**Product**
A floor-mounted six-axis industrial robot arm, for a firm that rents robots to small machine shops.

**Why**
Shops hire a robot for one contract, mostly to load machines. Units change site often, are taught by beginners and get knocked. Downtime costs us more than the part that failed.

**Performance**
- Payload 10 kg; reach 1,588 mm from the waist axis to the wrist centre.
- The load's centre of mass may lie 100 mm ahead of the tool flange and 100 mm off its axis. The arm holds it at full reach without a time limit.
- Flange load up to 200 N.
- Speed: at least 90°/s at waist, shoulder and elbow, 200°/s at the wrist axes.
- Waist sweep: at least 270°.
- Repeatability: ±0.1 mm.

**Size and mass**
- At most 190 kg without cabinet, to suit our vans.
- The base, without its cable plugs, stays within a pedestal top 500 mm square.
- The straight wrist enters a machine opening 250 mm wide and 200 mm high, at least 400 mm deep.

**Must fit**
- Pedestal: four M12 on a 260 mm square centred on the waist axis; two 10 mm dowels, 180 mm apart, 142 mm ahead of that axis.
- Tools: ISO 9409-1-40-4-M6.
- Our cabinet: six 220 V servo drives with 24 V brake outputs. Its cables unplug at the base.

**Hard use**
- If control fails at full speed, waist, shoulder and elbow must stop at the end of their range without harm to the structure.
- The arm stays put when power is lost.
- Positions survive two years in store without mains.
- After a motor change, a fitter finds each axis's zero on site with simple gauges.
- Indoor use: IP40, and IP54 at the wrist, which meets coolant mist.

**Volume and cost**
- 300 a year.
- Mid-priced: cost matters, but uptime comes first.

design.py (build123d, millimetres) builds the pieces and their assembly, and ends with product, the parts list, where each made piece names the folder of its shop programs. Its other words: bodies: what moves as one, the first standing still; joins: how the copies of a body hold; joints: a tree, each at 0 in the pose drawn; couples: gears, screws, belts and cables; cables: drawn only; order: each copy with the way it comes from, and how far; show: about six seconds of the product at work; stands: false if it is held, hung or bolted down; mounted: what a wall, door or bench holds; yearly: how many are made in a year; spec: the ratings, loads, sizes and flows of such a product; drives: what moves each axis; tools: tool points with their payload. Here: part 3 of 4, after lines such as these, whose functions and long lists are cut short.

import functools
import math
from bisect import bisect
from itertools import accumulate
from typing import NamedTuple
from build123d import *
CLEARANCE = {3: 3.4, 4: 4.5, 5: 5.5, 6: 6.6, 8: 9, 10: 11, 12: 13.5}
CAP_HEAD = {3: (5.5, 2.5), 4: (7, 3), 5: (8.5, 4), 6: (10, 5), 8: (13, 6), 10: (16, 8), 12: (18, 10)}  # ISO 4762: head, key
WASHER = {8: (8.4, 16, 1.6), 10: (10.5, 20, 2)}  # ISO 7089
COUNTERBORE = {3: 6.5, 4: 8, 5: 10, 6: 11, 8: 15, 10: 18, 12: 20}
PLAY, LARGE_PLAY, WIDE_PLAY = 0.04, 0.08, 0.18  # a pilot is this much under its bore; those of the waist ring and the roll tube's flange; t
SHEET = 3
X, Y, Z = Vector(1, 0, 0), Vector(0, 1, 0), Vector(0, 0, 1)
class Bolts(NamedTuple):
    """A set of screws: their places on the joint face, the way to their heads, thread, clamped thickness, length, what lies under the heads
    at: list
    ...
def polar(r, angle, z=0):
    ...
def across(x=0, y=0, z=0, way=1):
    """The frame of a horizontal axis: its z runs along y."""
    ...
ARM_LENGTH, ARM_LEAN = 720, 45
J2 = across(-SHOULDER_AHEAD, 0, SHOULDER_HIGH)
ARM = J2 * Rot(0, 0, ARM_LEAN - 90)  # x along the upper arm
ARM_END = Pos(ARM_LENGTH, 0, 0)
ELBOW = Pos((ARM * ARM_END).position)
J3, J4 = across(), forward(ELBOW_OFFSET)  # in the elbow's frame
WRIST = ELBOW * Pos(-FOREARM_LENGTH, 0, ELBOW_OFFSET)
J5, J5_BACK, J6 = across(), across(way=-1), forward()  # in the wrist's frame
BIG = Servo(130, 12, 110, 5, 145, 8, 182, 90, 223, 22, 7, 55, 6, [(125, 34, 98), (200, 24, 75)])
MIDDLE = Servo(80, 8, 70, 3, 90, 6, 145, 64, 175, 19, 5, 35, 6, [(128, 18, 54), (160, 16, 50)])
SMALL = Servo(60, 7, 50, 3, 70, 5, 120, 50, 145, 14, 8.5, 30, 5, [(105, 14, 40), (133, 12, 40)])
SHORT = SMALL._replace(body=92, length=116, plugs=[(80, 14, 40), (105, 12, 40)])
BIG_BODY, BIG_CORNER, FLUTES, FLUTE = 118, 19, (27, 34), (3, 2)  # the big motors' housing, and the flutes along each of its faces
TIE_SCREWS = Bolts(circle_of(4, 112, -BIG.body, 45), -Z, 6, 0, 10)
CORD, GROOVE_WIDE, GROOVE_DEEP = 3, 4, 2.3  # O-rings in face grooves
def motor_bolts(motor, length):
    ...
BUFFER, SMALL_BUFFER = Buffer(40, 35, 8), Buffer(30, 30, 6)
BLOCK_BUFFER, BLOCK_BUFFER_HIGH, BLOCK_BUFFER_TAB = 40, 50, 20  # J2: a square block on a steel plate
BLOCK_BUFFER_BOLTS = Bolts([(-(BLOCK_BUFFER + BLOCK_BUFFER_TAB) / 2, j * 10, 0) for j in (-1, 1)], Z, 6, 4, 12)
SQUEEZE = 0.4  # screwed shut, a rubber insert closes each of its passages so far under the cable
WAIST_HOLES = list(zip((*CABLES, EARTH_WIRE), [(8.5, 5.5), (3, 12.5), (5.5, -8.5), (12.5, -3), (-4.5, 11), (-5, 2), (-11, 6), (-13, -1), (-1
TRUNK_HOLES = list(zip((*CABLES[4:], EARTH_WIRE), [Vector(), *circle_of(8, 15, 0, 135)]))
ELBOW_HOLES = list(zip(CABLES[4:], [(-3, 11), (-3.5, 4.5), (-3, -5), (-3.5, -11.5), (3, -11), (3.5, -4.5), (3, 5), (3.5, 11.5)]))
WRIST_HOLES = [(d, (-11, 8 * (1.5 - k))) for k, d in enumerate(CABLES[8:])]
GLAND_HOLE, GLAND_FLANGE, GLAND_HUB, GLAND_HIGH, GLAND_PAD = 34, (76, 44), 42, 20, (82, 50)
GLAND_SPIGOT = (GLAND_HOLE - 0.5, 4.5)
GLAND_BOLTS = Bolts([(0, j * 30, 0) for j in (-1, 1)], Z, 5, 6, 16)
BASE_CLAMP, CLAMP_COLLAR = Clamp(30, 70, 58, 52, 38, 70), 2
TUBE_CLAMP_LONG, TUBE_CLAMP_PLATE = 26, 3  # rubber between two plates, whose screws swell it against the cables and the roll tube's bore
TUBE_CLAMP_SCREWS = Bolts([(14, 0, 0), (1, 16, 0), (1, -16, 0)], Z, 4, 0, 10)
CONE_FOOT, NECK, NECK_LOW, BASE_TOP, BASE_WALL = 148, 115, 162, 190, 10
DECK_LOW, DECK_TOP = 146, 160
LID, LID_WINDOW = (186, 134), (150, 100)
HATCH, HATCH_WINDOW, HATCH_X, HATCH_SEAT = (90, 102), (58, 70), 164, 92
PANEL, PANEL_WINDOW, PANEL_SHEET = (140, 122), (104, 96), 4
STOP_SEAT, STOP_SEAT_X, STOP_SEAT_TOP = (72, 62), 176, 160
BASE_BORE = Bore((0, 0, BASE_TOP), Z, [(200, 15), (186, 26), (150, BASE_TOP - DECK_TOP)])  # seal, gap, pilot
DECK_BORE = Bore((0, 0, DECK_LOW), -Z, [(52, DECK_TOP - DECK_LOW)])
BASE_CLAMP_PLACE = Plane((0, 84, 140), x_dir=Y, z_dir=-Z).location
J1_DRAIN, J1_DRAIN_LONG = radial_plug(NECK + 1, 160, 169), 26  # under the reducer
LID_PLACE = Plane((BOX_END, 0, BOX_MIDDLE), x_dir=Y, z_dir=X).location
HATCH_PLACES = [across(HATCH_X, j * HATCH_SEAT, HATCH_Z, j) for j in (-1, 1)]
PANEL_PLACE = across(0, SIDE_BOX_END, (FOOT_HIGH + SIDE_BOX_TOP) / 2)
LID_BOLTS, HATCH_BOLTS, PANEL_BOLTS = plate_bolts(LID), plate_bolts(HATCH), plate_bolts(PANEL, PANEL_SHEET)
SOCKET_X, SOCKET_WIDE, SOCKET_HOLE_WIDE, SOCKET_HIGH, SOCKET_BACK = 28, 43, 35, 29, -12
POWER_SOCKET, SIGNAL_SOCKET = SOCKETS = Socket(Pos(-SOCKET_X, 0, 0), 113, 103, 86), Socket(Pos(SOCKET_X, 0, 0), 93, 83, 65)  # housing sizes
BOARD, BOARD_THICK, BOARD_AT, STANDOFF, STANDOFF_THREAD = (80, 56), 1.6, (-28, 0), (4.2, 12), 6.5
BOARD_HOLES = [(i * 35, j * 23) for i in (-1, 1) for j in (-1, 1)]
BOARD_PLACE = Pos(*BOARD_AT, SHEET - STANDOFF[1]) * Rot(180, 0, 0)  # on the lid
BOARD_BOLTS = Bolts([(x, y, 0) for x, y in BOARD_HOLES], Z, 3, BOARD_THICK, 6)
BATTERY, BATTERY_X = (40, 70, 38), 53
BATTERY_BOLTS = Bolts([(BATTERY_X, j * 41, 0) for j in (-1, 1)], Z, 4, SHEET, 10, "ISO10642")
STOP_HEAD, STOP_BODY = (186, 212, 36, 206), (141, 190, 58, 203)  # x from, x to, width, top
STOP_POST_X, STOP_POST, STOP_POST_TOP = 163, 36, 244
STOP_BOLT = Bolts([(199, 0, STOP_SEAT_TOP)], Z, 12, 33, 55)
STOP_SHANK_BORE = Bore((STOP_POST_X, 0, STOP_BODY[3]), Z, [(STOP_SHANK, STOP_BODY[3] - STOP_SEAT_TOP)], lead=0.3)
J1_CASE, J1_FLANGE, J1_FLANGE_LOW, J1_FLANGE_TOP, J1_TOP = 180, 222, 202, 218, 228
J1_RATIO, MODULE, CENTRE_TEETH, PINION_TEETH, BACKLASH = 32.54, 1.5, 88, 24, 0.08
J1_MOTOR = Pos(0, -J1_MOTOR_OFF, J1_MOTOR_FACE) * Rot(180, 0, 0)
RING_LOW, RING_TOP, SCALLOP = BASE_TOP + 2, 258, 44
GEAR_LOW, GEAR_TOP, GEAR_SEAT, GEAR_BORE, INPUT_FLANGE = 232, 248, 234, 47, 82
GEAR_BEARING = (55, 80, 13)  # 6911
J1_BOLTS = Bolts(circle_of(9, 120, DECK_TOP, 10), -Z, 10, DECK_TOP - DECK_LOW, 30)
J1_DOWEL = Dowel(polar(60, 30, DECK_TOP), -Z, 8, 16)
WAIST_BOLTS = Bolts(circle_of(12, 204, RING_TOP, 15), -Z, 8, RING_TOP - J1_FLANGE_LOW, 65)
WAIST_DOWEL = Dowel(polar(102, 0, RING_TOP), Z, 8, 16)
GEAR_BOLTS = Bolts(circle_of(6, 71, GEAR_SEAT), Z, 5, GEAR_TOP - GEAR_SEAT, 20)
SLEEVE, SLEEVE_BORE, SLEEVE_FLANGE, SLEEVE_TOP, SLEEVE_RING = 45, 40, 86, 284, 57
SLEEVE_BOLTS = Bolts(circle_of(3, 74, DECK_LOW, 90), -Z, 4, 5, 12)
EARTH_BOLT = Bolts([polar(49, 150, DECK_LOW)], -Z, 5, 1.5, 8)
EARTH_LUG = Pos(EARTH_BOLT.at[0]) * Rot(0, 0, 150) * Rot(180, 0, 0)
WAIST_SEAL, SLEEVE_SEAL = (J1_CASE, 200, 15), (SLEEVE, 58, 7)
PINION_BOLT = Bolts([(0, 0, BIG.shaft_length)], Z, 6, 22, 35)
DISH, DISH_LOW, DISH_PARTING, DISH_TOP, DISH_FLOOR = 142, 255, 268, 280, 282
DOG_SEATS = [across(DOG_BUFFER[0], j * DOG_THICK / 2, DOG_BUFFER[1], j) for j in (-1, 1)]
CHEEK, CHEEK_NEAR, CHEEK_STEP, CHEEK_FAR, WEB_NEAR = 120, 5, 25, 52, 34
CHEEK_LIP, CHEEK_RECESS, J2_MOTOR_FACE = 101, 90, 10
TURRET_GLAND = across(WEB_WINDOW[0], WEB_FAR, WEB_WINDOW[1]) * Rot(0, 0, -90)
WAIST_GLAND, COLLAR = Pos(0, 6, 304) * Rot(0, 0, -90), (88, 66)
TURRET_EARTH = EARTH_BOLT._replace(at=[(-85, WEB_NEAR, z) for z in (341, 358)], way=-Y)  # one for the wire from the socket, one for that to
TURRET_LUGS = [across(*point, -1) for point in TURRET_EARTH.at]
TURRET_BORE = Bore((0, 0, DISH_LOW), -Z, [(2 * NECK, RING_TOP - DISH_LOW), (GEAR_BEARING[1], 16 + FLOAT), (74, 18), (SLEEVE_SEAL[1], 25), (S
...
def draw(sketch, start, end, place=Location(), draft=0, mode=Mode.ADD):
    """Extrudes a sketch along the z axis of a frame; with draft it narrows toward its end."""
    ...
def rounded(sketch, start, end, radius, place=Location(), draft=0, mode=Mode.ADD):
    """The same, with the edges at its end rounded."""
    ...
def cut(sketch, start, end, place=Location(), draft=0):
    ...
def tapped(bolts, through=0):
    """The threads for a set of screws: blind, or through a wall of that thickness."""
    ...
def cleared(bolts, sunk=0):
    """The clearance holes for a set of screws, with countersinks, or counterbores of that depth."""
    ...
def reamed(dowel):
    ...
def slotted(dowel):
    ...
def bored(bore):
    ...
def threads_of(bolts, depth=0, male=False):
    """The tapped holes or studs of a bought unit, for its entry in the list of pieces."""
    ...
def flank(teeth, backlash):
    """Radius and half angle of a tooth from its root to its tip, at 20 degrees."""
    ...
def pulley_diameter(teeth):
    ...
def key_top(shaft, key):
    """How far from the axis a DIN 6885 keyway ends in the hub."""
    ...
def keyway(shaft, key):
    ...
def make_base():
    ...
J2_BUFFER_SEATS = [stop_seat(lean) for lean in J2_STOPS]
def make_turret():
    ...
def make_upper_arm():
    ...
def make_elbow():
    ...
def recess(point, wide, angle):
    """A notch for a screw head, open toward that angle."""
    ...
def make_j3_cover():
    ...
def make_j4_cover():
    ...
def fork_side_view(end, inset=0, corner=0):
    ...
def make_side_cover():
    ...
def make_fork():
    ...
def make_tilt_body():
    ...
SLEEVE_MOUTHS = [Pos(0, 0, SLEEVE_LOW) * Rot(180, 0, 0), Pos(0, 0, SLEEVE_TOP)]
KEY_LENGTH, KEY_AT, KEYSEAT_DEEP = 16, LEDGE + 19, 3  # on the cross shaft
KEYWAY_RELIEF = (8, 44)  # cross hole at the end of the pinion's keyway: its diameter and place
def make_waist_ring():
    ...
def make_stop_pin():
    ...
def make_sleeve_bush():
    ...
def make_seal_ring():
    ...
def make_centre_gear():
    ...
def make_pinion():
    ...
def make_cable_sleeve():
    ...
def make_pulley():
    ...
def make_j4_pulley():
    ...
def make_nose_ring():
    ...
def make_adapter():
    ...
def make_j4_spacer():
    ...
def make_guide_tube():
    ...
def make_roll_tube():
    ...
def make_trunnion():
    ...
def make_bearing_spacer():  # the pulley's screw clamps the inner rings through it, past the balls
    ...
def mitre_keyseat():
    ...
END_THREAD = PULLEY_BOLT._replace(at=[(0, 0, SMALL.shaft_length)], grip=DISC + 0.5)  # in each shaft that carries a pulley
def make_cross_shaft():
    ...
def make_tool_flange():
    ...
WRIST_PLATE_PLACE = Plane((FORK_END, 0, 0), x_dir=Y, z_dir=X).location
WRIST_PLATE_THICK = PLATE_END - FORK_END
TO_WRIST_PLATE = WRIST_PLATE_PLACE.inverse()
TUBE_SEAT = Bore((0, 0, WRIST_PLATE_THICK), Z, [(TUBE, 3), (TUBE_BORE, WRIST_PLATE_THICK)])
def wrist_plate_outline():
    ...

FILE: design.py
def make_wrist_plate():
    with BuildPart() as plate:
        draw(wrist_plate_outline(), 0, WRIST_PLATE_THICK)
        bored(TUBE_SEAT)
        cleared(WRIST_BOLTS.on(TO_WRIST_PLATE), sunk=WRIST_PLATE_THICK - WRIST_BOLTS.grip)
        cleared(TUBE_END_BOLTS.on(TO_WRIST_PLATE * TUBE_IN_WRIST), sunk=WRIST_PLATE_THICK - 3 - TUBE_END_BOLTS.grip)
        reamed(WRIST_DOWELS[0].mate.on(TO_WRIST_PLATE))
        slotted(WRIST_DOWELS[1].on(TO_WRIST_PLATE))
        reamed(TUBE_DOWEL.mate.on(TO_WRIST_PLATE * TUBE_IN_WRIST))
    return plate.part


def stop_plan():
    (head, end, narrow, _), (start, shoulder, wide, _) = STOP_HEAD, STOP_BODY
    half = [(start, wide / 2, 2), (shoulder, wide / 2, 2), (shoulder, narrow / 2, 7), (end, narrow / 2, 2)]
    return outline(half + [(x, -y, r) for x, y, r in half[::-1]])


def make_stop_bracket():
    with BuildPart() as bracket:
        draw(stop_plan(), STOP_SEAT_TOP, STOP_HEAD[3])
        cut(oblong((2 * STOP_HEAD[0], 100)), STOP_BODY[3], STOP_HEAD[3])
        cleared(STOP_BOLT, sunk=STOP_HEAD[3] - STOP_SEAT_TOP - STOP_BOLT.grip)
        bored(STOP_SHANK_BORE)
    return bracket.part


# ================================================================ sheet pieces and the board
def make_box_lid():
    with BuildPart() as lid:
        draw(oblong(LID, 5), 0, SHEET)
        cleared(LID_BOLTS)
        cleared(BATTERY_BOLTS)
        cut(discs(STANDOFF[0], BOARD_BOLTS.on(BOARD_PLACE).at), 0, SHEET)
    return lid.part


def make_hatch():
    with BuildPart() as hatch:
        draw(oblong(HATCH, 7), 0, SHEET)
        cleared(HATCH_BOLTS)
    return hatch.part


def make_socket_panel():
    with BuildPart() as panel:
        draw(oblong(PANEL, 5), 0, PANEL_SHEET)
        cleared(PANEL_BOLTS)
        for socket in SOCKETS:
            cut(oblong((SOCKET_HOLE_WIDE, socket.hole), 2), 0, PANEL_SHEET, socket.place)
            tapped(socket.bolts.on(socket.place), through=PANEL_SHEET)
    return panel.part


def make_hub_cover():
    with BuildPart() as cover:
        draw(discs(HUB_COVER), 0, HUB_SHEET)
        cut(discs(GLAND_HOLE), 0, HUB_SHEET)
        tapped(GLAND_BOLTS.on(Pos(0, 0, HUB_SHEET)), through=HUB_SHEET)
        cleared(HUB_COVER_BOLTS)
    return cover.part


def make_end_cover():
    with BuildPart() as cover:
        draw(discs(END_COVER), 0, COVER_SHEET)
        cleared(END_COVER_BOLTS)
    return cover.part


def make_oval_plate():
    with BuildPart() as plate:
        draw(slot(OVAL), 0, SHEET)
        cleared(OVAL_BOLTS)
    return plate.part


def make_belt_cover():
    with BuildPart() as cover:
        draw(slot(BELT_COVER), 0, SHEET)
        cleared(BELT_COVER_BOLTS)
    return cover.part


def make_plug_plate():
    with BuildPart() as plate:
        draw(oblong(PLUG_PLATE, 3), 0, SHEET)
        for j in (-1, 1):
            cut(oblong((PLUG_NOTCH[0], 40), 5, (0, j * PLUG_PLATE[1] / 2)), 0, SHEET)
        cleared(PLUG_PLATE_BOLTS)
        for seat in PLUG_SEATS:
            cleared(PLUG_BOLTS.on(seat))
    return plate.part


def make_pulley_washer():
    with BuildPart() as washer:
        draw(discs(PULLEY_WASHER), 0, DISC)
        cut(discs(CLEARANCE[5]), 0, DISC)
    return washer.part


def make_motor_plate():
    with BuildPart() as plate:
        draw(oblong(MOTOR_PLATE, 8), 0, PLATE_THICK)
        cut(discs(SMALL.pilot + 0.3), 0, PLATE_THICK)
        for at in PLATE_SLOTS:
            cut(slot((CLEARANCE[5] + SLOT_TRAVEL, CLEARANCE[5]), at), 0, PLATE_THICK)
        tapped(SMALL_BOLTS, through=PLATE_THICK)
    return plate.part


def make_pulley_disc():
    with BuildPart() as disc:
        draw(discs(PULLEY_FLANGE), 0, DISC)
        cut(discs(CLEARANCE[5]), 0, DISC)
    return disc.part


def make_stop_pad():
    with BuildPart() as pad:
        draw(discs(STOP_PAD[0]), 0, STOP_PAD[1])
    return pad.part


def make_side_gasket():
    with BuildPart() as gasket:
        with BuildSketch():
            add(fork_side_view(SIDE_END, corner=6))
            add(fork_side_view(SIDE_END, GASKET_WIDE, 2), mode=Mode.SUBTRACT)
            add(discs(GASKET_EYE, SIDE_BOLTS.at))
            add(discs(CLEARANCE[SIDE_BOLTS.d], SIDE_BOLTS.at), mode=Mode.SUBTRACT)
        extrude(amount=GASKET)
    return gasket.part


def make_battery_board():
    with BuildPart() as board:
        draw(oblong(BOARD), 0, BOARD_THICK)
        cut(discs(3.2, BOARD_HOLES), 0, BOARD_THICK)
    return board.part


# ================================================================ bought pieces
def make_screw(bolts):
    d, length = bolts.d, bolts.length
    head, key = CAP_HEAD[d]
    tip = [(0, -length), (0.4 * d, -length), (d / 2, 0.1 * d - length)]
    with BuildPart() as screw:
        if bolts.kind == "ISO10642":
            spin(tip + [(d / 2, -0.62 * d), (1.12 * d, 0), (0, 0)])
            top, key = 0, 0.62 * d
        elif bolts.kind == "ISO7380":
            spin(tip + [(d / 2, 0), (0.95 * d, 0), (0.95 * d, 0.08 * d), (0.7 * d, 0.4 * d), (0.4 * d, 0.55 * d), (0, 0.55 * d)])
            top, key = 0.55 * d, 0.6 * d
        elif bolts.kind in ("ISO4026", "DIN906"):
            spin(tip + [(d / 2, 0), (0, 0)])
            top, key = 0, d / 2
        else:
            spin(tip + [(d / 2, 0), (head / 2, 0), (head / 2, 0.9 * d), (head / 2 - 0.1 * d, d), (0, d)])
            top = d
        with BuildSketch(Plane.XY.offset(top)):
            RegularPolygon(key / 2, 6, major_radius=False)
        extrude(amount=-0.45 * d, mode=Mode.SUBTRACT)
    return screw.part


def make_turned(profile):
    with BuildPart() as piece:
        spin(profile)
    return piece.part


def make_pin(d, length):
    return make_turned(broken(stepped(0, [(d, length)]), d / 10))


def make_washer(bore, outside, thick):
    return make_turned(stepped(0, [(outside, thick)], [(bore, thick)]))


def make_rings(bore, outside, width):
    """The inner and the outer ring of a bearing; the row of balls or rollers is a ridge on the inner ring"""
    middle, start, end = round(bore + 0.36 * (outside - bore), 1), round(0.3 * width), round(0.7 * width)
    return (make_turned(broken(stepped(0, [(middle, start), (middle + 2, end), (middle, width)], [(bore, width)]), 0.3)),
            make_turned(broken(stepped(0, [(outside, width)], [(middle + 0.2, start - 0.05), (middle + 2.2, end + 0.05), (middle + 0.2, width)]), 0.3)))


def make_lip_seal(shaft, outside, width):
    r, o = shaft / 2, outside / 2
    return make_turned([(r + 0.6, 0), (o, 0), (o, width), (o - 1.5, width), (o - 1.5, 2), (r + 2, 2), (r + 2, 0.8 * width), (r, 0.7 * width), (r + 0.6, 0.5 * width)])


def make_o_ring(bore, cord=CORD):
    with BuildPart() as ring:
        Torus((bore + cord) / 2, cord / 2)
    return ring.part


def make_gland(cables):
    """A split flange gland: its insert grips and seals each cable in a passage of its own, its spigot lines the hole, and its hub holds a loop's sleeves."""
    with BuildPart() as gland:
        draw(slot(GLAND_FLANGE, angle=90), 0, GLAND_BOLTS.grip)
        rounded(discs(GLAND_HUB), 0, GLAND_HIGH, 3)
        draw(discs(GLAND_SPIGOT[0]), 0, -GLAND_SPIGOT[1])
        for d, at in cables:
            cut(discs(d - SQUEEZE, [at]), -GLAND_SPIGOT[1], GLAND_HIGH)
        cleared(GLAND_BOLTS)
    return gland.part


def make_clamp(clamp, cables):
    """The block with its slit insert, whose collars stand out at both ends."""
    end = clamp.wide / 2 + CLAMP_COLLAR
    with BuildPart() as block:
        draw(oblong((clamp.wide, clamp.long), 3), 0, clamp.high)
        draw(discs(clamp.bore + 2 * CLAMP_COLLAR), -end, end, clamp.insert)
        for d, at in cables:
            cut(discs(d - SQUEEZE, [at]), -end, end, clamp.insert)
        cleared(clamp.bolts)
    return block.part


def make_tube_clamp():
    """As tightened: the screws have shortened the rubber by a tenth."""
    with BuildPart() as clamp:
        spin(stepped(-TUBE_CLAMP_LONG, [(TUBE_BORE - 1, TUBE_CLAMP_PLATE - TUBE_CLAMP_LONG), (TUBE_BORE + SQUEEZE, -TUBE_CLAMP_PLATE), (TUBE_BORE - 1, 0)]))
        screw = make_screw(TUBE_CLAMP_SCREWS)
        with Locations(*TUBE_CLAMP_SCREWS.seats):
            add(screw)
        for d, at in WRIST_HOLES:
            cut(discs(d - SQUEEZE, [at]), 0, -TUBE_CLAMP_LONG)
    return clamp.part


def make_buffer(buffer):
    r, stud = buffer.d / 2, buffer.threads(Location())
    return make_turned([(0, -stud.length), (stud.d / 2, -stud.length), (stud.d / 2, 0), (r, 0), (r, buffer.high, 3), (0, buffer.high)])


def make_block_buffer():
    plate = BLOCK_BUFFER_BOLTS.grip
    with BuildPart() as buffer:
        draw(oblong((BLOCK_BUFFER + BLOCK_BUFFER_TAB, BLOCK_BUFFER), 3, (-BLOCK_BUFFER_TAB / 2, 0)), 0, plate)
        rounded(oblong((BLOCK_BUFFER, BLOCK_BUFFER), 3), plate, plate + BLOCK_BUFFER_HIGH, 2)
        cleared(BLOCK_BUFFER_BOLTS)
    return buffer.part


def make_power_plug(code):
    """A mated pair of square in-line plugs on its holder, with its key."""
    side = POWER_PLUG[0]
    with BuildPart() as plug:
        draw(oblong(PLUG_HOLDER, 1.5), 0, PLUG_AXIS)
        draw(oblong(POWER_PLUG, 1.5), PLUG_AXIS - side / 2, PLUG_AXIS + side / 2)
        draw(oblong((2, side), at=(code, 0)), PLUG_AXIS, PLUG_AXIS + side / 2 + 1)
        tapped(PLUG_BOLTS)
    return plug.part


def make_encoder_plug(code):
    """A mated pair of round screened plugs on its holder, with its key."""
    d, long = ENCODER_PLUG
    with BuildPart() as plug:
        draw(oblong(PLUG_HOLDER, 1.5), 0, PLUG_AXIS - 1)
        spin(broken(stepped(-long / 2, [(d, long / 2)]), 1), across(z=PLUG_AXIS))
        draw(oblong((2, d), at=(code, 0)), PLUG_AXIS, PLUG_AXIS + d / 2 + 1)
        tapped(PLUG_BOLTS)
    return plug.part


def shaft_key(shaft, key, start, end):
    draw(slot((end - start, key), (0, (start + end) / 2), 90), shaft / 2 - 0.6 * key, key_top(shaft, key) - 0.3, Plane.YZ.location)


def make_key():
    with BuildPart() as key:
        shaft_key(SMALL.shaft, SMALL.key, KEY_AT - KEY_LENGTH / 2, KEY_AT + KEY_LENGTH / 2)
    return key.part


def make_mitre_key():
    with BuildPart() as key:
        shaft_key(MITRE_BORE, MITRE_KEY[0], MITRE_SCREW_AT - MITRE_KEY[1] / 2, MITRE_SCREW_AT + MITRE_KEY[1] / 2)
    return key.part


def rotor_steps(m):
    """Encoder disc, brake disc and magnet drum along a motor's shaft."""
    return [(0.6 * m.cap, -m.length + 12), (m.shaft, -m.body + 12), (0.62 * m.square, -m.body + 17), (m.shaft, -0.7 * m.body), (0.5 * m.square, -m.flange - 12), (m.shaft + 3, m.shoulder)]


def make_motor(m):
    """The fixed part of a servo motor: housing with stator, brake and encoder cap. Its plugs face +y."""
    side, corner = (BIG_BODY, BIG_CORNER) if m is BIG else (m.square, 0.09 * m.square)
    relief = COUNTERBORE[m.screw] + 3
    with BuildPart() as motor:
        draw(oblong((m.square, m.square)), 0, -m.flange)
        draw(discs(m.circle + 2.6 * m.screw), 0, -m.flange, mode=Mode.INTERSECT)
        with BuildPart() as housing:
            draw(oblong((side, side)), -m.flange, -m.body)
            chamfer(housing.edges().filter_by(Axis.Z), corner)
            for angle in (45, 135, 225, 315):
                cut(recess(polar(m.circle / 2, angle), relief, angle), -m.flange, -m.body)
            for seam in (round(-k * m.body) for k in (0.74, 0.9)):
                cut(oblong((m.square + 2, m.square + 2)) - oblong((side - 2, side - 2)), seam, seam + 1)
            if m is BIG:
                with BuildSketch(mode=Mode.PRIVATE) as flutes, PolarLocations(side / 2, 4), Locations(*[(0, j * y) for y in FLUTES for j in (-1, 1)]):
                    SlotOverall(2 * FLUTE[1], FLUTE[0])
                cut(flutes.sketch, -m.flange, -m.body)
                screw = make_screw(TIE_SCREWS)
                with Locations(*TIE_SCREWS.seats):
                    add(screw)
        spin([(0, -m.length), (m.cap / 2, -m.length, 2), (m.cap / 2 + 1, -m.body - 6), (m.cap / 2 + 4, -m.body - 6), (m.cap / 2 + 4, -m.body), (0, -m.body)])
        draw(discs(m.pilot - PLAY), 0, m.pilot_high)
        for behind, size, reach in m.plugs:
            draw(oblong((size, size), 2, (0, behind)), m.cap / 2 - 6, reach if m.square < 100 else reach - size, across())
            if m.square > 100:
                spin(broken(stepped(reach - size, [(0.8 * size, reach - 0.7 * size), (size, reach)]), 2), across(z=-behind))
        steps = rotor_steps(m)
        grown = [(d + 1, z + (1 if d > after else -1)) for (d, z), (after, _) in zip(steps, steps[1:])]
        spin(stepped(-m.length + 8, grown + [(m.shaft + 3.1, m.pilot_high)]), mode=Mode.SUBTRACT)
        cleared(motor_bolts(m, 0))
    return motor.part


def end_thread(m):
    return PINION_BOLT if m.shaft > 14 else END_THREAD


def make_rotor(m):
    with BuildPart() as rotor:
        spin(stepped(-m.length + 9, rotor_steps(m) + [(m.shaft - 0.02, m.shaft_length - 0.5), (m.shaft - 1, m.shaft_length)]))
        shaft_key(m.shaft, m.key, m.shoulder + 3, min(m.shaft_length - 3, KEYWAY_RELIEF[1] - 2))
        tapped(end_thread(m)._replace(at=[(0, 0, m.shaft_length)]))
    return rotor.part


def make_unit(profile, clear=(), taps=(), dowels=()):
    """One part of a bought reducer."""
    with BuildPart() as part:
        spin(broken(profile, 0.4))
        for bolts in clear:
            cleared(bolts)
        for bolts, depth in taps:
            tapped(bolts, through=depth)
        for dowel in dowels:
            reamed(dowel)
    return part.part

def make_input_gear(m, end, sleeve, shank):
    """The input gear of a cycloidal reducer, bored for its motor's shaft; z counts from the motor's flange."""
    with BuildPart() as gear:
        spin(stepped(m.shoulder + 1, [(sleeve, m.shaft_length + 5), (shank, end)], [(m.shaft, m.shaft_length), (CLEARANCE[6], end)]))
        cut(keyway(m.shaft, m.key), m.shoulder + 1, m.shaft_length)
    return gear.part


def make_input_shaft(profile, pulley):
    """The input shaft of a strain-wave unit with its wave generator: keyed for a pulley or for a mitre gear."""
    with BuildPart() as shaft:
        spin(profile)
        if pulley:
            shaft_key(SMALL.shaft, SMALL.key, KEY_AT - KEY_LENGTH / 2, KEY_AT + KEY_LENGTH / 2)
            tapped(END_THREAD.on(Pos(0, 0, LEDGE)))
        else:
            mitre_keyseat()
    return shaft.part


MITRE_SCREW = Bolts([(key_top(MITRE_BORE, MITRE_KEY[0]) - 0.3 + 5, 0, MITRE_SCREW_AT)], X, 4, 0, 5, "ISO4026")


def make_mitre_gear():
    """A stock mitre gear; the origin is the apex of its pitch cone."""
    r, cone = MODULE * MITRE_TEETH / 2, MODULE * MITRE_TEETH / 2 * math.sqrt(2)
    inner, out = 1 - MITRE_FACE / cone, Vector(1, 0, -1).normalized()
    side = [(polar(radius, angle).X - cone, polar(radius, angle).Y) for radius, angle in flank(MITRE_TEETH * math.sqrt(2), 0.15)]
    side = [(side[0][0] - 0.5, side[0][1])] + side
    heel = [Vector(r, way * y, r) + out * x for way in (-1, 1) for x, y in side[::-way]]
    root = Vector(r, 0, r) - out * 1.25 * MODULE
    with BuildPart(mode=Mode.PRIVATE) as tooth:
        loft([Face(Wire.make_polygon([p * k for p in heel])) for k in (0.995, inner + 0.005)], ruled=True)
    with BuildPart() as gear:
        back = root.Z + root.X - MITRE_HUB / 2
        spin([(MITRE_BORE / 2, root.Z * inner), (root.X * inner, root.Z * inner), (root.X, root.Z), (MITRE_HUB / 2, back), (MITRE_HUB / 2, MITRE_BACK), (MITRE_BORE / 2, MITRE_BACK)])
        with PolarLocations(0, MITRE_TEETH):
            add(tooth.part)
        cut(keyway(MITRE_BORE, MITRE_KEY[0]), 0, MITRE_BACK)
        cut(discs(MITRE_SCREW.d, [(0, MITRE_SCREW_AT)]), 0, MITRE_HUB, Plane.YZ.location)
    return gear.part


def make_belt(centres, driven_teeth):
    """A toothed belt round a driven pulley at the origin and a motor's pulley on +x; its teeth are drawn on the free spans."""
    big, small = pulley_diameter(driven_teeth) / 2, pulley_diameter(PULLEY_TEETH) / 2
    angle = math.degrees(math.acos((big - small) / centres))

    def band(grow):
        with BuildSketch() as sketch:
            with BuildLine():
                a, b = ([Vector(x, 0) + polar(r + grow, way * angle) for way in (1, -1)] for x, r in ((0, big), (centres, small)))
                ThreePointArc(a[0], (-big - grow, 0), a[1])
                Line(a[1], b[1])
                ThreePointArc(b[1], (centres + small + grow, 0), b[0])
                Line(b[0], a[0])
            make_face()
        return sketch.sketch
    runs = [polar(big, way * angle) + polar(s, way * (angle - 90)) for way in (1, -1) for s in range(15, int(centres) - 12, BELT_PITCH)]
    with BuildPart() as belt:
        with BuildSketch():
            add(band(BELT_BACK))
            add(band(0), mode=Mode.SUBTRACT)
            add(discs(3, runs))
        extrude(amount=BELT_WIDE)
    return belt.part


def make_socket(size):
    with BuildPart() as socket:
        wide, long, high = SOCKET_WIDE, size.long, SOCKET_HIGH
        draw(oblong((wide, long), 4), PANEL_SHEET, PANEL_SHEET + size.bolts.grip)
        draw(oblong((wide, long - 20), 5), PANEL_SHEET, PANEL_SHEET + high)
        cut(oblong((wide - 8, long - 28), 3), PANEL_SHEET + 12, PANEL_SHEET + high)
        draw(oblong((SOCKET_HOLE_WIDE - 1, size.hole - 1), 2), SOCKET_BACK, PANEL_SHEET)
        with BuildSketch(Plane.XY.offset(PANEL_SHEET + 12)), GridLocations(4.6, 5.5, 6, 7):
            Circle(0.8)
        extrude(amount=8)
        cleared(size.bolts)
    return socket.part


def make_lug():
    with BuildPart() as lug:
        draw(discs(9), 0, EARTH_BOLT.grip)
        draw(oblong((14, 5), at=(7, 0)), 0, EARTH_BOLT.grip)
        draw(oblong((8, 5), at=(10, 0)), 0, 5)
        cut(discs(5.3), 0, EARTH_BOLT.grip)
    return lug.part


def make_battery():
    with BuildPart() as battery:
        draw(oblong(BATTERY[:2], 6, (BATTERY_X, 0)), 0, -BATTERY[2])
        draw(slot((94, 12), (BATTERY_X, 0), 90), 0, -9)
        tapped(BATTERY_BOLTS, through=9)
    return battery.part


# ================================================================ the parts of the bought reducers
J1_CASE_PROFILE = stepped(DECK_TOP + 5.2, [(J1_CASE, J1_FLANGE_LOW), (J1_FLANGE, J1_FLANGE_TOP), (J1_CASE - LARGE_PLAY, J1_TOP)], [(140.2, J1_TOP)])
J1_CARRIER_PROFILE = stepped(DECK_TOP, [(BASE_BORE.steps[2][0] - PLAY, DECK_TOP + 5), (140, J1_TOP - 2)], [(GEAR_BORE + 7, DECK_TOP + 9), (62, J1_TOP - 2)])
J1_INPUT_PROFILE = stepped(DECK_TOP + 9.2, [(61.8, J1_TOP - 1.8), (INPUT_FLANGE - PLAY, GEAR_SEAT)], [(GEAR_BORE, GEAR_SEAT)])
J2_CASE_PROFILE = stepped(J2_BACK, [(J2_CASE - PLAY, CHEEK_FAR), (J2_FLANGE, J2_FLANGE_END), (J2_CASE, J2_CASE_END)], [(130.2, J2_CASE_END)])
J2_OUTPUT_PROFILE = stepped(J2_BACK + 2, [(130, J2_CASE_END + 0.2), (J2_OUTPUT - PLAY, J2_FACE)], [(36.2, J2_MOTOR_FACE + BIG.shaft_length + 5.2), (20.2, J2_FACE)])
J3_CASE_PROFILE = stepped(J3_BACK, [(J3_CASE - PLAY, J3_SEAT), (J3_FLANGE, J3_FLANGE_END), (J3_CASE, J3_CASE_END)], [(90.2, J3_CASE_END)])
J3_OUTPUT_PROFILE = stepped(J3_BACK + 2, [(90, J3_CASE_END + 0.2), (J3_OUTPUT - PLAY, J3_FACE)], [(30.2, J3_MOTOR_FACE + MIDDLE.shaft_length + 5.2), (16.2, J3_FACE)])
J4_CASE_PROFILE = stepped(J4_BACK, [(J4_SPIGOT - PLAY, J4_SEAT), (J4_FLANGE, J4_FLANGE_END)], [(J4_SHAFT + 0.2, J4_BACK + 8), (66.2, J4_FLANGE_END)])
J4_OUTPUT_PROFILE = stepped(J4_BACK + 8.2, [(66, J4_FLANGE_END + 0.2), (J4_OUTPUT, J4_FACE)], [(J4_SHAFT + 0.2, J4_FACE - 6), (J4_HOLLOW, J4_FACE - 3.5), (ADAPTER_PILOT, J4_FACE)])
J4_INPUT_PROFILE = stepped(J4_SHAFT_END, [(J4_SHAFT - PLAY, J4_FACE - 6.2)], [(J4_HOLLOW, J4_FACE - 6.2)])
J5_CASE_PROFILE = stepped(FORK_GAP + 2, [(J5_SPIGOT - PLAY, J5_SEAT), (J5_FLANGE, J5_FLANGE_END), (60, J5_BACK_END)], [(56.2, J5_FLANGE_END - 2), (20.2, J5_BACK_END)])
J5_OUTPUT_PROFILE = stepped(J5_FACE, [(J5_OUTPUT - PLAY, FORK_GAP + 1.8), (56, J5_FLANGE_END - 2.2)], [(0, J5_FACE + 6), (30.2, J5_FLANGE_END - 2.2)])
J5_INPUT_PROFILE = stepped(J5_FACE + 6.2, [(30, J5_FLANGE_END - 2.2), (20, LEDGE + SMALL.shoulder), (SMALL.shaft - 0.02, LEDGE + SMALL.shaft_length)])
J6_CASE_PROFILE = stepped(J6_BACK, [(J6_SPIGOT - PLAY, SNOUT_END), (J6_FLANGE, J6_FLANGE_END)], [(16.2, J6_BACK + 8), (46.2, J6_FLANGE_END)])
J6_OUTPUT_PROFILE = stepped(J6_BACK + 8.2, [(46, J6_FLANGE_END + 0.2), (TOOL_RIM, J6_FACE)], [(26.2, SNOUT_END), (0, J6_FACE - 2.5), (TOOL_PILOT, J6_FACE)])
J6_INPUT_PROFILE = stepped(MITRE_SHAFT_END, [(MITRE_BORE - 0.02, MITRE_SHOULDER), (16, J6_BACK + 8.2), (26, SNOUT_END - 0.2)])
J2_INPUT_BOLT, J3_INPUT_BOLT = (Bolts([(0, 0, m.shaft_length)], Z, 6, 17, 30) for m in (BIG, MIDDLE))

# ================================================================ places in the robot
J1_ROTOR = J1_MOTOR * Rot(0, 0, 180 / PINION_TEETH)
CROSS = WRIST * J5_BACK * Rot(0, 0, 180 / MITRE_TEETH)
J4_DRIVE, J5_DRIVE, J6_DRIVE = ELBOW * J4_MOTOR * Rot(0, 0, 90), WRIST * J5_MOTOR * Rot(0, 0, 180), WRIST * J6_MOTOR
PULLEY_PLACES = [place * Pos(0, 0, SMALL.shoulder) for place in (J4_DRIVE, J5_DRIVE, J6_DRIVE, WRIST * J5 * Pos(0, 0, LEDGE), CROSS * Pos(0, 0, LEDGE))]
MITRE_PLACES = [CROSS, WRIST * J6]
PLUG_PLACES = [WRIST * PLUG_PLACE * seat for seat in PLUG_SEATS]
GLAND_PLACES = [TURRET_GLAND, ARM * HUB_GLAND, ARM * ARM_GLAND, ELBOW * ELBOW_GLAND, WAIST_GLAND]
TUBE_CLAMP_PLACE = ELBOW * J4 * Pos(0, 0, TUBE_END)
GREASE_PLUGS = [J1_PLUGS, J2_PORT.on(J2), J2_PLUGS.on(ARM), J3_PLUGS.on(ARM * ARM_END), J1_DRAIN, J3_PORT.on(ELBOW * J3), *(port.on(WRIST * J5) for port in MITRE_PORTS)]
FLIP = Rot(180, 0, 0)

if __name__ == "__main__":
    def screws(bolts, *places):
        screw = make_screw(bolts)
        return [place * seat * screw for place in places or [Location()] for seat in bolts.seats]

    def pins(dowels, place=Location()):
        pin = make_pin(dowels[0].d, dowels[0].length)
        return [place * dowel.seat * pin for dowel in dowels]

    def washers(bolts, place):
        return copies(make_washer(*WASHER[bolts.d]), [place * seat for seat in bolts._replace(washer=0).seats])

    def copies(piece, places):
        return [place * piece for place in places]

    big_motor, big_rotor, short_motor, short_rotor = make_motor(BIG), make_rotor(BIG), make_motor(SHORT), make_rotor(SHORT)
    gear_inner, gear_outer = make_rings(*GEAR_BEARING)
    nose_inner, nose_outer = make_rings(*J4_BEARING)
    tilt_inner, tilt_outer = make_rings(*J5_BEARING)
    cross_inner, cross_outer = make_rings(*CROSS_BEARING)
    cross_bearings = [CROSS * Pos(0, 0, z) for z in (TRUNNION_FROM, TRUNNION_END - CROSS_BEARING[2])]
    in_groove = Pos(0, 0, GROOVE_DEEP / 2)

    assembly = Compound(children=[
        Location() * make_base(),  # Base-1
        LID_PLACE * make_box_lid(),  # Box lid-1
        *screws(LID_BOLTS, LID_PLACE),  # Lid screw
        *copies(make_hatch(), HATCH_PLACES),  # Hatch
        *screws(HATCH_BOLTS, *HATCH_PLACES),  # Hatch screw
        PANEL_PLACE * make_socket_panel(),  # Socket panel-1
        *screws(PANEL_BOLTS, PANEL_PLACE),  # Panel screw
        PANEL_PLACE * POWER_SOCKET.place * make_socket(POWER_SOCKET),  # Power socket-1
        PANEL_PLACE * SIGNAL_SOCKET.place * make_socket(SIGNAL_SOCKET),  # Signal socket-1
        *[screw for socket in SOCKETS for screw in screws(socket.bolts, PANEL_PLACE * socket.place)],  # Socket screw
        *copies(make_turned(stepped(0, [(STANDOFF[0] + 0.08, STANDOFF[1])], [(0, STANDOFF[1] - STANDOFF_THREAD), (BOARD_BOLTS.d, STANDOFF[1])])), [LID_PLACE * BOARD_PLACE * Pos(*at, -STANDOFF[1]) for at in BOARD_HOLES]),  # Standoff
        LID_PLACE * BOARD_PLACE * make_battery_board(),  # Battery board-1
        *screws(BOARD_BOLTS, LID_PLACE * BOARD_PLACE),  # Board screw
        LID_PLACE * make_battery(),  # Battery-1
        *screws(BATTERY_BOLTS, LID_PLACE),  # Battery screw
        Location() * make_stop_bracket(),  # Stop bracket-1
        *screws(STOP_BOLT),  # Stop screw
        *pins([J1_DOWEL]),  # Base dowel
        Pos(STOP_POST_X, 0, 0) * make_stop_pin(),  # Stop pin-1
        BASE_CLAMP_PLACE * make_clamp(BASE_CLAMP, WAIST_HOLES),  # Base clamp-1
        *screws(BASE_CLAMP.bolts, BASE_CLAMP_PLACE),  # Base clamp screw
        Pos(0, 0, BASE_TOP) * FLIP * make_lip_seal(*WAIST_SEAL),  # Waist seal-1
        Location() * make_cable_sleeve(),  # Cable sleeve-1
        Pos(DECK_BORE.at) * in_groove * make_o_ring(SLEEVE_RING),  # Sleeve O-ring-1
        *copies(make_sleeve_bush(), SLEEVE_MOUTHS),  # Sleeve bush
        *screws(SLEEVE_BOLTS),  # Sleeve screw
        *copies(make_lug(), [EARTH_LUG, ARM * ARM_LUG, *TURRET_LUGS]),  # Earth lug
        *screws(EARTH_BOLT) + screws(ARM_EARTH, ARM) + screws(TURRET_EARTH),  # Earth screw
        Location() * make_unit(J1_CARRIER_PROFILE, taps=[(J1_BOLTS, 0)], dowels=[J1_DOWEL.undersize]),  # J1 reducer carrier-1
        *screws(J1_BOLTS),  # J1 screw
        Location() * make_unit(J1_CASE_PROFILE, clear=[WAIST_BOLTS]),  # J1 reducer case-1
        Location() * make_unit(J1_INPUT_PROFILE, taps=[(GEAR_BOLTS, 8)]),  # J1 reducer input-1
        Location() * make_centre_gear(),  # Centre gear-1
        *screws(GEAR_BOLTS),  # Gear screw
        Pos(0, 0, RING_TOP) * gear_inner,  # Gear bearing inner-1
        Pos(0, 0, RING_TOP) * gear_outer,  # Gear bearing outer-1
        Location() * make_waist_ring(),  # Waist ring-1
        *screws(WAIST_BOLTS),  # Waist screw
        *pins([WAIST_DOWEL]),  # Waist dowel
        Location() * make_turret(),  # Turret-1
        Pos(0, 0, DISH_LOW + TURRET_BORE.steps[3][1]) * FLIP * make_lip_seal(*SLEEVE_SEAL),  # Sleeve seal-1
        *copies(make_gland(TRUNK_HOLES), GLAND_PLACES[:2]),  # Shoulder gland
        *copies(make_gland(ELBOW_HOLES), GLAND_PLACES[2:4]),  # Elbow gland
        WAIST_GLAND * make_gland(WAIST_HOLES),  # Waist gland-1
        *screws(GLAND_BOLTS, *GLAND_PLACES),  # Gland screw
        *copies(make_buffer(BUFFER), DOG_SEATS),  # Stop buffer
        *copies(make_block_buffer(), J2_BUFFER_SEATS),  # J2 buffer
        *screws(BLOCK_BUFFER_BOLTS, *J2_BUFFER_SEATS),  # J2 buffer screw
        *copies(make_o_ring(BIG_RING), [J1_MOTOR * in_groove, J2_MOTOR * in_groove]),  # Motor O-ring
        J1_MOTOR * big_motor,  # J1 motor-1
        J1_ROTOR * big_rotor,  # J1 rotor-1
        J1_ROTOR * make_pinion(),  # Pinion-1
        *screws(PINION_BOLT, J1_ROTOR),  # Pinion screw
        J2_MOTOR * big_motor,  # J2 motor-1
        J2_MOTOR * big_rotor,  # J2 rotor-1
        *screws(BIG_BOLTS, J1_MOTOR, J2_MOTOR),  # Big motor screw
        J2 * make_unit(J2_CASE_PROFILE, clear=[J2_CASE_BOLTS]),  # J2 reducer case-1
        *screws(J2_CASE_BOLTS, J2),  # J2 case screw
        J2_MOTOR * make_input_gear(BIG, BIG.shaft_length + J2_INPUT_BOLT.grip, 36, 20),  # J2 reducer input-1
        *screws(J2_INPUT_BOLT, J2_MOTOR),  # J2 input screw
        ARM * make_unit(J2_OUTPUT_PROFILE, taps=[(J2_BOLTS, 0)], dowels=[J2_DOWEL]),  # J2 reducer output-1
        *pins([J2_DOWEL], ARM),  # J2 dowel
        ARM * make_upper_arm(),  # Upper arm-1
        ARM * Pos(0, 0, J2_FACE) * in_groove * make_o_ring(J2_RING),  # J2 output O-ring-1
        ARM * Pos(ARM_LENGTH, 0, J3_FACE) * in_groove * make_o_ring(J3_RING),  # J3 output O-ring-1
        *washers(J2_BOLTS, ARM),  # J2 washer
        *screws(J2_BOLTS, ARM),  # J2 screw
        *[plug for plugs in GREASE_PLUGS for plug in screws(plugs)],  # Grease plug
        ARM * ARM_END * make_seal_ring(),  # Seal ring-1
        *copies(make_buffer(SMALL_BUFFER), [ARM * seat for seat in J3_BUFFER_SEATS]),  # J3 buffer
        ARM * HUB_COVER_PLACE * make_hub_cover(),  # Hub cover-1
        ARM * END_COVER_PLACE * make_end_cover(),  # End cover-1
        *screws(HUB_COVER_BOLTS, ARM * HUB_COVER_PLACE),  # Hub cover screw
        *screws(END_COVER_BOLTS, ARM * END_COVER_PLACE),  # Arm cover screw
        ARM * ARM_END * make_unit(J3_OUTPUT_PROFILE, taps=[(J3_BOLTS, 0)], dowels=[J3_DOWEL]),  # J3 reducer output-1
        *pins([J3_DOWEL], ARM * ARM_END),  # J3 dowel
        *washers(J3_BOLTS, ARM * ARM_END),  # J3 washer
        *screws(J3_BOLTS, ARM * ARM_END),  # J3 screw
        ELBOW * make_elbow(),  # Elbow housing-1
        ELBOW * J3 * make_unit(J3_CASE_PROFILE, clear=[J3_CASE_BOLTS]),  # J3 reducer case-1
        *screws(J3_CASE_BOLTS, ELBOW * J3),  # J3 case screw
        ELBOW * J3 * Pos(0, 0, BARREL_END) * FLIP * make_lip_seal(*J3_SEAL),  # J3 seal-1
        ELBOW * J3_MOTOR * make_input_gear(MIDDLE, MIDDLE.shaft_length + J3_INPUT_BOLT.grip, 30, 16),  # J3 reducer input-1
        *screws(J3_INPUT_BOLT, ELBOW * J3_MOTOR),  # J3 input screw
        ELBOW * J3_MOTOR * Pos(0, 0, MIDDLE_RECESS[1] / 2) * make_o_ring(MIDDLE.pilot, MIDDLE_CORD),  # J3 O-ring-1
        ELBOW * J3_MOTOR * make_motor(MIDDLE),  # J3 motor-1
        ELBOW * J3_MOTOR * make_rotor(MIDDLE),  # J3 rotor-1
        *screws(MIDDLE_BOLTS, ELBOW * J3_MOTOR),  # J3 motor screw
        ELBOW * J3_COVER_PLACE * make_j3_cover(),  # J3 cover-1
        *screws(J3_COVER_BOLTS, ELBOW * J3_COVER_PLACE),  # J3 cover screw
        ELBOW * J4_COVER_PLACE * make_j4_cover(),  # J4 cover-1
        *screws(J4_COVER_BOLTS, ELBOW * J4_COVER_PLACE),  # J4 cover screw
        ELBOW * OVAL_PLACE * make_oval_plate(),  # Oval plate-1
        *screws(OVAL_BOLTS, ELBOW * OVAL_PLACE),  # Oval screw
        ELBOW * BELT_COVER_PLACE * make_belt_cover(),  # Belt cover-1
        *screws(BELT_COVER_BOLTS, ELBOW * BELT_COVER_PLACE),  # Belt cover screw
        J4_DRIVE * make_motor(SMALL),  # J4 motor-1
        J4_DRIVE * make_rotor(SMALL),  # J4 rotor-1
        J5_DRIVE * short_motor,  # J5 motor-1
        J5_DRIVE * short_rotor,  # J5 rotor-1
        J6_DRIVE * short_motor,  # J6 motor-1
        J6_DRIVE * short_rotor,  # J6 rotor-1
        *copies(make_motor_plate(), [ELBOW * J4_MOTOR, WRIST * J5_MOTOR, WRIST * J6_MOTOR]),  # Motor plate
        *screws(SMALL_BOLTS, J4_DRIVE, J5_DRIVE, J6_DRIVE),  # Small motor screw
        *screws(J4_PLATE_BOLTS, ELBOW * J4_MOTOR) + screws(WRIST_PLATE_BOLTS, WRIST * J5_MOTOR, WRIST * J6_MOTOR),  # Motor plate screw
        *copies(make_pulley(), PULLEY_PLACES),  # Pulley
        PULLEY_PLACES[0] * Pos(0, 0, PULLEY_LENGTH) * make_pulley_washer(),  # Pulley washer-1
        *copies(make_pulley_disc(), [place * Pos(0, 0, PULLEY_LENGTH) for place in PULLEY_PLACES[1:]]),  # Pulley disc
        *screws(PULLEY_BOLT, *PULLEY_PLACES),  # Pulley screw
        ELBOW * J4 * Pos(0, 0, J4_MOTOR_FACE + BELT_FROM) * make_belt(J4_CENTRES, J4_PULLEY_TEETH),  # J4 belt-1
        WRIST * J5 * Pos(0, 0, LEDGE + BELT_FROM) * make_belt(J5_CENTRES, PULLEY_TEETH),  # J5 belt-1
        WRIST * J5_BACK * Pos(0, 0, LEDGE + BELT_FROM) * make_belt(J6_CENTRES, PULLEY_TEETH),  # J6 belt-1
        ELBOW * J4 * make_unit(J4_CASE_PROFILE, clear=[J4_CASE_BOLTS]),  # J4 reducer case-1
        *screws(J4_CASE_BOLTS, ELBOW * J4),  # J4 case screw
        ELBOW * J4 * make_unit(J4_INPUT_PROFILE, taps=[(J4_PULLEY_BOLTS, 0)]),  # J4 reducer input-1
        ELBOW * J4 * make_j4_pulley(),  # J4 pulley-1
        *screws(J4_PULLEY_BOLTS, ELBOW * J4),  # J4 pulley screw
        ELBOW * J4 * make_unit(J4_OUTPUT_PROFILE, taps=[(J4_BOLTS, 0)]),  # J4 reducer output-1
        ELBOW * J4 * make_j4_spacer(),  # J4 spacer-1
        ELBOW * J4 * Pos(0, 0, J4_BEARING_AT) * nose_inner,  # Nose bearing inner-1
        ELBOW * J4 * Pos(0, 0, J4_BEARING_AT) * nose_outer,  # Nose bearing outer-1
        ELBOW * J4 * make_nose_ring(),  # Nose ring-1
        *screws(NOSE_BOLTS, ELBOW * J4),  # Nose screw
        ELBOW * J4 * Pos(0, 0, NOSE_RING_END) * FLIP * make_lip_seal(*J4_SEAL),  # J4 seal-1
        ELBOW * J4 * make_adapter(),  # Adapter-1
        *screws(J4_BOLTS, ELBOW * J4),  # J4 screw
        ELBOW * J4 * make_guide_tube(),  # Guide tube-1

        *screws(GUIDE_BOLTS, ELBOW * J4),  # Guide screw
        ELBOW * J4 * make_roll_tube(),  # Roll tube-1
        TUBE_CLAMP_PLACE * make_tube_clamp(),  # Tube clamp-1
        *screws(TUBE_BOLTS, ELBOW * J4),  # Tube screw
        *pins([ADAPTER_DOWEL, TUBE_DOWEL], ELBOW * J4),  # Tube dowel
        WRIST * WRIST_PLATE_PLACE * make_wrist_plate(),  # Wrist plate-1
        *screws(TUBE_END_BOLTS, ELBOW * J4),  # Tube end screw
        WRIST * make_fork(),  # Fork-1
        *screws(WRIST_BOLTS, WRIST),  # Wrist screw
        *pins(WRIST_DOWELS, WRIST),  # Wrist dowel
        WRIST * PLUG_PLACE * make_plug_plate(),  # Plug plate-1
        *screws(PLUG_PLATE_BOLTS, WRIST * PLUG_PLACE),  # Plug plate screw
        PLUG_PLACES[0] * make_power_plug(PLUG_CODES[0]),  # J5 power plug-1
        PLUG_PLACES[1] * make_encoder_plug(PLUG_CODES[0]),  # J5 encoder plug-1
        PLUG_PLACES[2] * make_power_plug(PLUG_CODES[1]),  # J6 power plug-1
        PLUG_PLACES[3] * make_encoder_plug(PLUG_CODES[1]),  # J6 encoder plug-1
        *screws(PLUG_BOLTS, *PLUG_PLACES),  # Plug screw
        WRIST * J5 * Pos(J5_STOP_RADIUS, 0, FORK_SIDE - J5_PIN[1]) * make_pin(*J5_PIN),  # J5 stop pin-1
        *copies(make_stop_pad(), [WRIST * J5 * Pos(at - Z * PAD_SEAT[1]) for at in J5_PADS]),  # Stop pad
        *copies(make_side_gasket(), [WRIST * place for place in SIDE_PLACES]),  # Side gasket
        *copies(make_side_cover(), [WRIST * place for place in SIDE_COVER_PLACES]),  # Side cover
        *screws(SIDE_BOLTS, *[WRIST * place for place in SIDE_COVER_PLACES]),  # Side screw
        WRIST * J5 * make_unit(J5_CASE_PROFILE, clear=[J5_CASE_BOLTS]),  # J5 reducer case-1
        *screws(J5_CASE_BOLTS, WRIST * J5),  # J5 case screw
        WRIST * J5 * make_input_shaft(J5_INPUT_PROFILE, pulley=True),  # J5 reducer input-1
        WRIST * J5 * make_unit(J5_OUTPUT_PROFILE, taps=[(J5_BOLTS, 0)]),  # J5 reducer output-1
        WRIST * make_tilt_body(),  # Tilt body-1
        *screws(J5_BOLTS, WRIST * J5),  # J5 screw
        WRIST * J5_BACK * Pos(0, 0, J5_BEARING_AT) * tilt_inner,  # Tilt bearing inner-1
        WRIST * J5_BACK * Pos(0, 0, J5_BEARING_AT) * tilt_outer,  # Tilt bearing outer-1
        WRIST * J5_BACK * make_trunnion(),  # Trunnion-1
        *screws(TRUNNION_BOLTS, WRIST * J5_BACK),  # Trunnion screw
        *copies(cross_inner, cross_bearings),  # Cross bearing inner
        *copies(cross_outer, cross_bearings),  # Cross bearing outer
        CROSS * make_bearing_spacer(),  # Bearing spacer-1
        CROSS * Pos(0, 0, TRUNNION_END) * make_washer(*CROSS_SHIM),  # Shim ring-1
        CROSS * make_cross_shaft(),  # Cross shaft-1
        CROSS * make_key(),  # Key-1
        *copies(make_mitre_gear(), MITRE_PLACES),  # Mitre gear
        *copies(make_mitre_key(), MITRE_PLACES),  # Mitre key
        *copies(make_washer(*MITRE_SHIM), [place * Pos(0, 0, MITRE_BACK) for place in MITRE_PLACES]),  # Mitre shim
        *screws(MITRE_SCREW, *MITRE_PLACES),  # Mitre screw
        WRIST * J6 * make_unit(J6_CASE_PROFILE, clear=[J6_CASE_BOLTS]),  # J6 reducer case-1
        *screws(J6_CASE_BOLTS, WRIST * J6),  # J6 case screw
        WRIST * J6 * make_input_shaft(J6_INPUT_PROFILE, pulley=False),  # J6 reducer input-1
        WRIST * J6 * make_unit(J6_OUTPUT_PROFILE, taps=[(J6_BOLTS, 0)], dowels=[J6_DOWEL]),  # J6 reducer output-1
        *pins([J6_DOWEL], WRIST * J6),  # J6 dowel
        WRIST * J6 * make_tool_flange(),  # Tool flange-1
        *screws(J6_BOLTS, WRIST * J6),  # J6 screw
    ])


# ================================================================ the product
WHITE, BLACK, DARK = "#eceef4 paint", "#101012 paint", "blackened steel"
IRON, CAST_ALUMINIUM, ALUMINIUM, STEEL, GEAR_STEEL, SHEET_STEEL = "ductile iron", "aluminium A356", "aluminium 6061-T6", "steel C45", "case-hardening steel 16MnCr5", "steel DC01"

MADE = {
    "Base": (IRON, WHITE), "Box lid": (SHEET_STEEL, WHITE), "Hatch": (SHEET_STEEL, WHITE), "Socket panel": (SHEET_STEEL, WHITE), "Battery board": ("FR4", "green plastic"),
    "Stop bracket": (STEEL, WHITE), "Cable sleeve": (STEEL, DARK), "Centre gear": (GEAR_STEEL, "steel"), "Pinion": (GEAR_STEEL, "steel"),
    "Waist ring": ("structural steel S355", WHITE), "Turret": (IRON, BLACK), "Stop pad": ("rubber NBR", "black rubber"),
    "Upper arm": (CAST_ALUMINIUM, WHITE), "Hub cover": (SHEET_STEEL, WHITE), "End cover": (SHEET_STEEL, WHITE),
    "Elbow housing": (CAST_ALUMINIUM, WHITE), "J3 cover": (CAST_ALUMINIUM, WHITE), "J4 cover": (CAST_ALUMINIUM, WHITE), "Oval plate": (SHEET_STEEL, WHITE),
    "Motor plate": ("mild steel S235", "zinc steel"), "Pulley": (ALUMINIUM, "aluminium"), "Pulley disc": (SHEET_STEEL, "zinc steel"), "J4 pulley": (ALUMINIUM, "aluminium"),
    "Nose ring": (STEEL, "#5c5e64 paint"), "Adapter": (STEEL, WHITE), "Guide tube": ("acetal (POM)", "white plastic"), "Roll tube": (ALUMINIUM, WHITE), "Wrist plate": (ALUMINIUM, WHITE),
    "Fork": (CAST_ALUMINIUM, WHITE), "Side cover": (CAST_ALUMINIUM, WHITE), "Tilt body": (CAST_ALUMINIUM, WHITE),
    "Trunnion": (STEEL, DARK), "Cross shaft": ("alloy steel 42CrMo4", "steel"), "Tool flange": (STEEL, DARK),
    "Bearing spacer": (STEEL, "steel"), "Side gasket": ("rubber NBR", "black rubber"),
    "Stop pin": ("alloy steel 42CrMo4", WHITE), "Seal ring": ("bearing steel 100Cr6", "steel"), "Sleeve bush": ("acetal (POM)", "white plastic"),
    "Belt cover": (SHEET_STEEL, WHITE), "Plug plate": ("acetal (POM)", "white plastic"), "Pulley washer": (SHEET_STEEL, "zinc steel"), "J4 spacer": (STEEL, "steel"),
}
# Cap screws are class 12.9, set in medium threadlocker. Screw heads and standoffs in the lid and hatches are painted over.
# The taper thread of the grease plugs is drawn at its nominal diameter
# Flat joints round the grease of J1 to J3, and those of the roll tube and wrist plate, are closed with flange sealant
SCREWS = {  # each set, and how many places have it
    "Lid screw": (LID_BOLTS, 1), "Hatch screw": (HATCH_BOLTS, 2), "Panel screw": (PANEL_BOLTS, 1), "Socket screw": (POWER_SOCKET.bolts, 2), "Board screw": (BOARD_BOLTS, 1),
    "Battery screw": (BATTERY_BOLTS, 1), "Stop screw": (STOP_BOLT, 1), "Sleeve screw": (SLEEVE_BOLTS, 1), "J1 screw": (J1_BOLTS, 1), "Gear screw": (GEAR_BOLTS, 1),
    "Waist screw": (WAIST_BOLTS, 1), "Pinion screw": (PINION_BOLT, 1), "Big motor screw": (BIG_BOLTS, 2), "J2 case screw": (J2_CASE_BOLTS, 1), "J2 input screw": (J2_INPUT_BOLT, 1),
    "J2 screw": (J2_BOLTS, 1), "Hub cover screw": (HUB_COVER_BOLTS, 1), "Arm cover screw": (END_COVER_BOLTS, 1), "J3 screw": (J3_BOLTS, 1), "J3 case screw": (J3_CASE_BOLTS, 1), "J3 input screw": (J3_INPUT_BOLT, 1),
    "J3 motor screw": (MIDDLE_BOLTS, 1), "J3 cover screw": (J3_COVER_BOLTS, 1), "J4 cover screw": (J4_COVER_BOLTS, 1), "Oval screw": (OVAL_BOLTS, 1),
    "Small motor screw": (SMALL_BOLTS, 3), "Motor plate screw": (J4_PLATE_BOLTS, 3), "Pulley screw": (PULLEY_BOLT, 5), "J4 case screw": (J4_CASE_BOLTS, 1),
    "J4 pulley screw": (J4_PULLEY_BOLTS, 1), "Nose screw": (NOSE_BOLTS, 1), "J4 screw": (J4_BOLTS, 1), "Tube screw": (TUBE_BOLTS, 1), "Tube end screw": (TUBE_END_BOLTS, 1),
    "Wrist screw": (WRIST_BOLTS, 1), "Side screw": (SIDE_BOLTS, 2), "J5 case screw": (J5_CASE_BOLTS, 1), "J5 screw": (J5_BOLTS, 1), "Trunnion screw": (TRUNNION_BOLTS, 1),
    "Mitre screw": (MITRE_SCREW, 2), "J6 case screw": (J6_CASE_BOLTS, 1), "J6 screw": (J6_BOLTS, 1), "Earth screw": (EARTH_BOLT, 4),
    "Guide screw": (GUIDE_BOLTS, 1), "Gland screw": (GLAND_BOLTS, 5), "Base clamp screw": (BASE_CLAMP.bolts, 1), "J2 buffer screw": (BLOCK_BUFFER_BOLTS, 2),
    "Belt cover screw": (BELT_COVER_BOLTS, 1), "Plug plate screw": (PLUG_PLATE_BOLTS, 1), "Plug screw": (PLUG_BOLTS, len(PLUG_SEATS)),
}


def bought(name, grams, finish="steel", material="steel", threads=()):
    return {"bought": name, "grams": grams, "finish": finish, "material": material, **({"threads": list(threads)} if threads else {})}


def servo(axis, rating, brake, sizes, grams, rotor_grams):
    name = f"{axis} AC servo motor 220 V {rating}, {sizes.square} flange, keyed shaft with lip seal, 24 V spring brake of {brake} N m and 17-bit multi-turn absolute encoder" + ", flying leads" * (sizes is SHORT)
    return {f"{axis} motor": bought(name, grams, BLACK, "aluminium"), f"{axis} rotor": bought(name, rotor_grams, threads=threads_of(end_thread(sizes)._replace(at=[(0, 0, sizes.shaft_length)])))}


def reducer(axis, name, **parts):
    return {f"{axis} reducer {part}": bought(name, grams, WHITE if (axis, part) == ("J2", "case") else "steel", threads=threads) for part, (grams, threads) in parts.items()}


def bearing(piece, name, grams):
    return {f"{piece} inner": bought(name, round(0.4 * grams)), f"{piece} outer": bought(name, round(0.6 * grams))}


def gland(cables):
    return bought(f"split flange cable gland with strain relief insert for {cables} cables and sleeve clamp, for a {GLAND_HOLE} hole", 45, "grey plastic", "PA6")


def wrist_plugs(axis, code):
    threads = threads_of(PLUG_BOLTS)
    return {f"{axis} power plug": bought(f"in-line power plug pair, coded {code}, 9 poles (three phases, PE, two for the brake, screen), 250 V 9 A, with latch, strain relief and screw-on holder", 12, "white plastic", "PA6 V0", threads),
            f"{axis} encoder plug": bought(f"in-line push-pull signal plug pair, coded {code}, 6 poles, round metal shell that carries the screen, with screw-on holder", 18, "chrome", "brass", threads)}


def stud_buffer(buffer, grams, finish):
    stud = buffer.threads(Location())
    return bought(f"polyurethane buffer {buffer.d} x {buffer.high}, 90 Shore A, on a steel plate with M{buffer.stud} stud", grams, finish, "TPU", threads_of(stud, stud.length, male=True))


def lip_seal(sizes, grams):
    return bought("radial shaft seal {} x {} x {} NBR".format(*sizes), grams, "black rubber", "rubber NBR")


pieces = {
    **{name: {"folder": name.lower().replace(" ", "_"), "material": material, "finish": finish} for name, (material, finish) in MADE.items()},
    **{name: {"bought": f"{b.kind} M{b.d}x{b.length}", "finish": WHITE if name in ("Lid screw", "Hatch screw", "Battery screw", "Stop screw") else DARK} for name, (b, _) in SCREWS.items()},
    **servo("J1", "1.5 kW 6 N m 2500 rpm (3000 at most)", 12, BIG, 6900, 1900), **servo("J2", "2 kW 7.7 N m 2500 rpm (3000 at most)", 12, BIG, 7400, 2100),
    **servo("J3", "750 W 2.39 N m 3000 rpm (4500 at most)", 3.2, MIDDLE, 2900, 700), **servo("J4", "400 W 1.27 N m 3000 rpm (5000 at most)", 1.3, SMALL, 1400, 300),
    **servo("J5", "200 W 0.64 N m 3000 rpm (5000 at most)", 1.3, SHORT, 1100, 200), **servo("J6", "200 W 0.64 N m 3000 rpm (5000 at most)", 1.3, SHORT, 1100, 200),
    **reducer("J1", "hollow cycloidal reducer, size 50C, 32.54:1, 490 N m, with two angular-contact main bearings", case=(6300, ()), carrier=(7600, threads_of(J1_BOLTS)), input=(700, threads_of(GEAR_BOLTS, 7.8))),
    **reducer("J2", "cycloidal reducer, size 80N, 121:1, 784 N m, with two angular-contact main bearings and output seal", case=(3700, ()), output=(5300, threads_of(J2_BOLTS)), input=(300, ())),
    **reducer("J3", "cycloidal reducer, size 25N, 126:1, 245 N m, with two angular-contact main bearings", case=(1600, ()), output=(2050, threads_of(J3_BOLTS)), input=(150, ())),
    **reducer("J4", "hollow strain wave reducer, size 25, 50:1, 51 N m, greased and sealed, with crossed-roller bearing", case=(950, ()), output=(950, threads_of(J4_BOLTS)), input=(200, threads_of(J4_PULLEY_BOLTS))),
    **reducer("J5", "strain wave reducer with input shaft, size 20, 80:1, 44 N m, greased and sealed, with crossed-roller bearing", case=(600, ()), output=(500, threads_of(J5_BOLTS)), input=(200, threads_of(END_THREAD.on(Pos(0, 0, LEDGE))))),
    **reducer("J6", "flat strain wave reducer with input shaft, size 20, 50:1, 17 N m, greased and sealed, with crossed-roller bearing", case=(400, ()), output=(400, threads_of(J6_BOLTS)), input=(150, ())),
    **bearing("Gear bearing", "ball bearing 6911 C3, 55 x 80 x 13", 185), **bearing("Nose bearing", "crossed-roller bearing RB8016 UU CC0, 80 x 120 x 16", 700),
    **bearing("Tilt bearing", "ball bearing 6816-2RS, 80 x 100 x 10", 150), **bearing("Cross bearing", "ball bearing 6002-2RS C3, 15 x 32 x 9", 30),
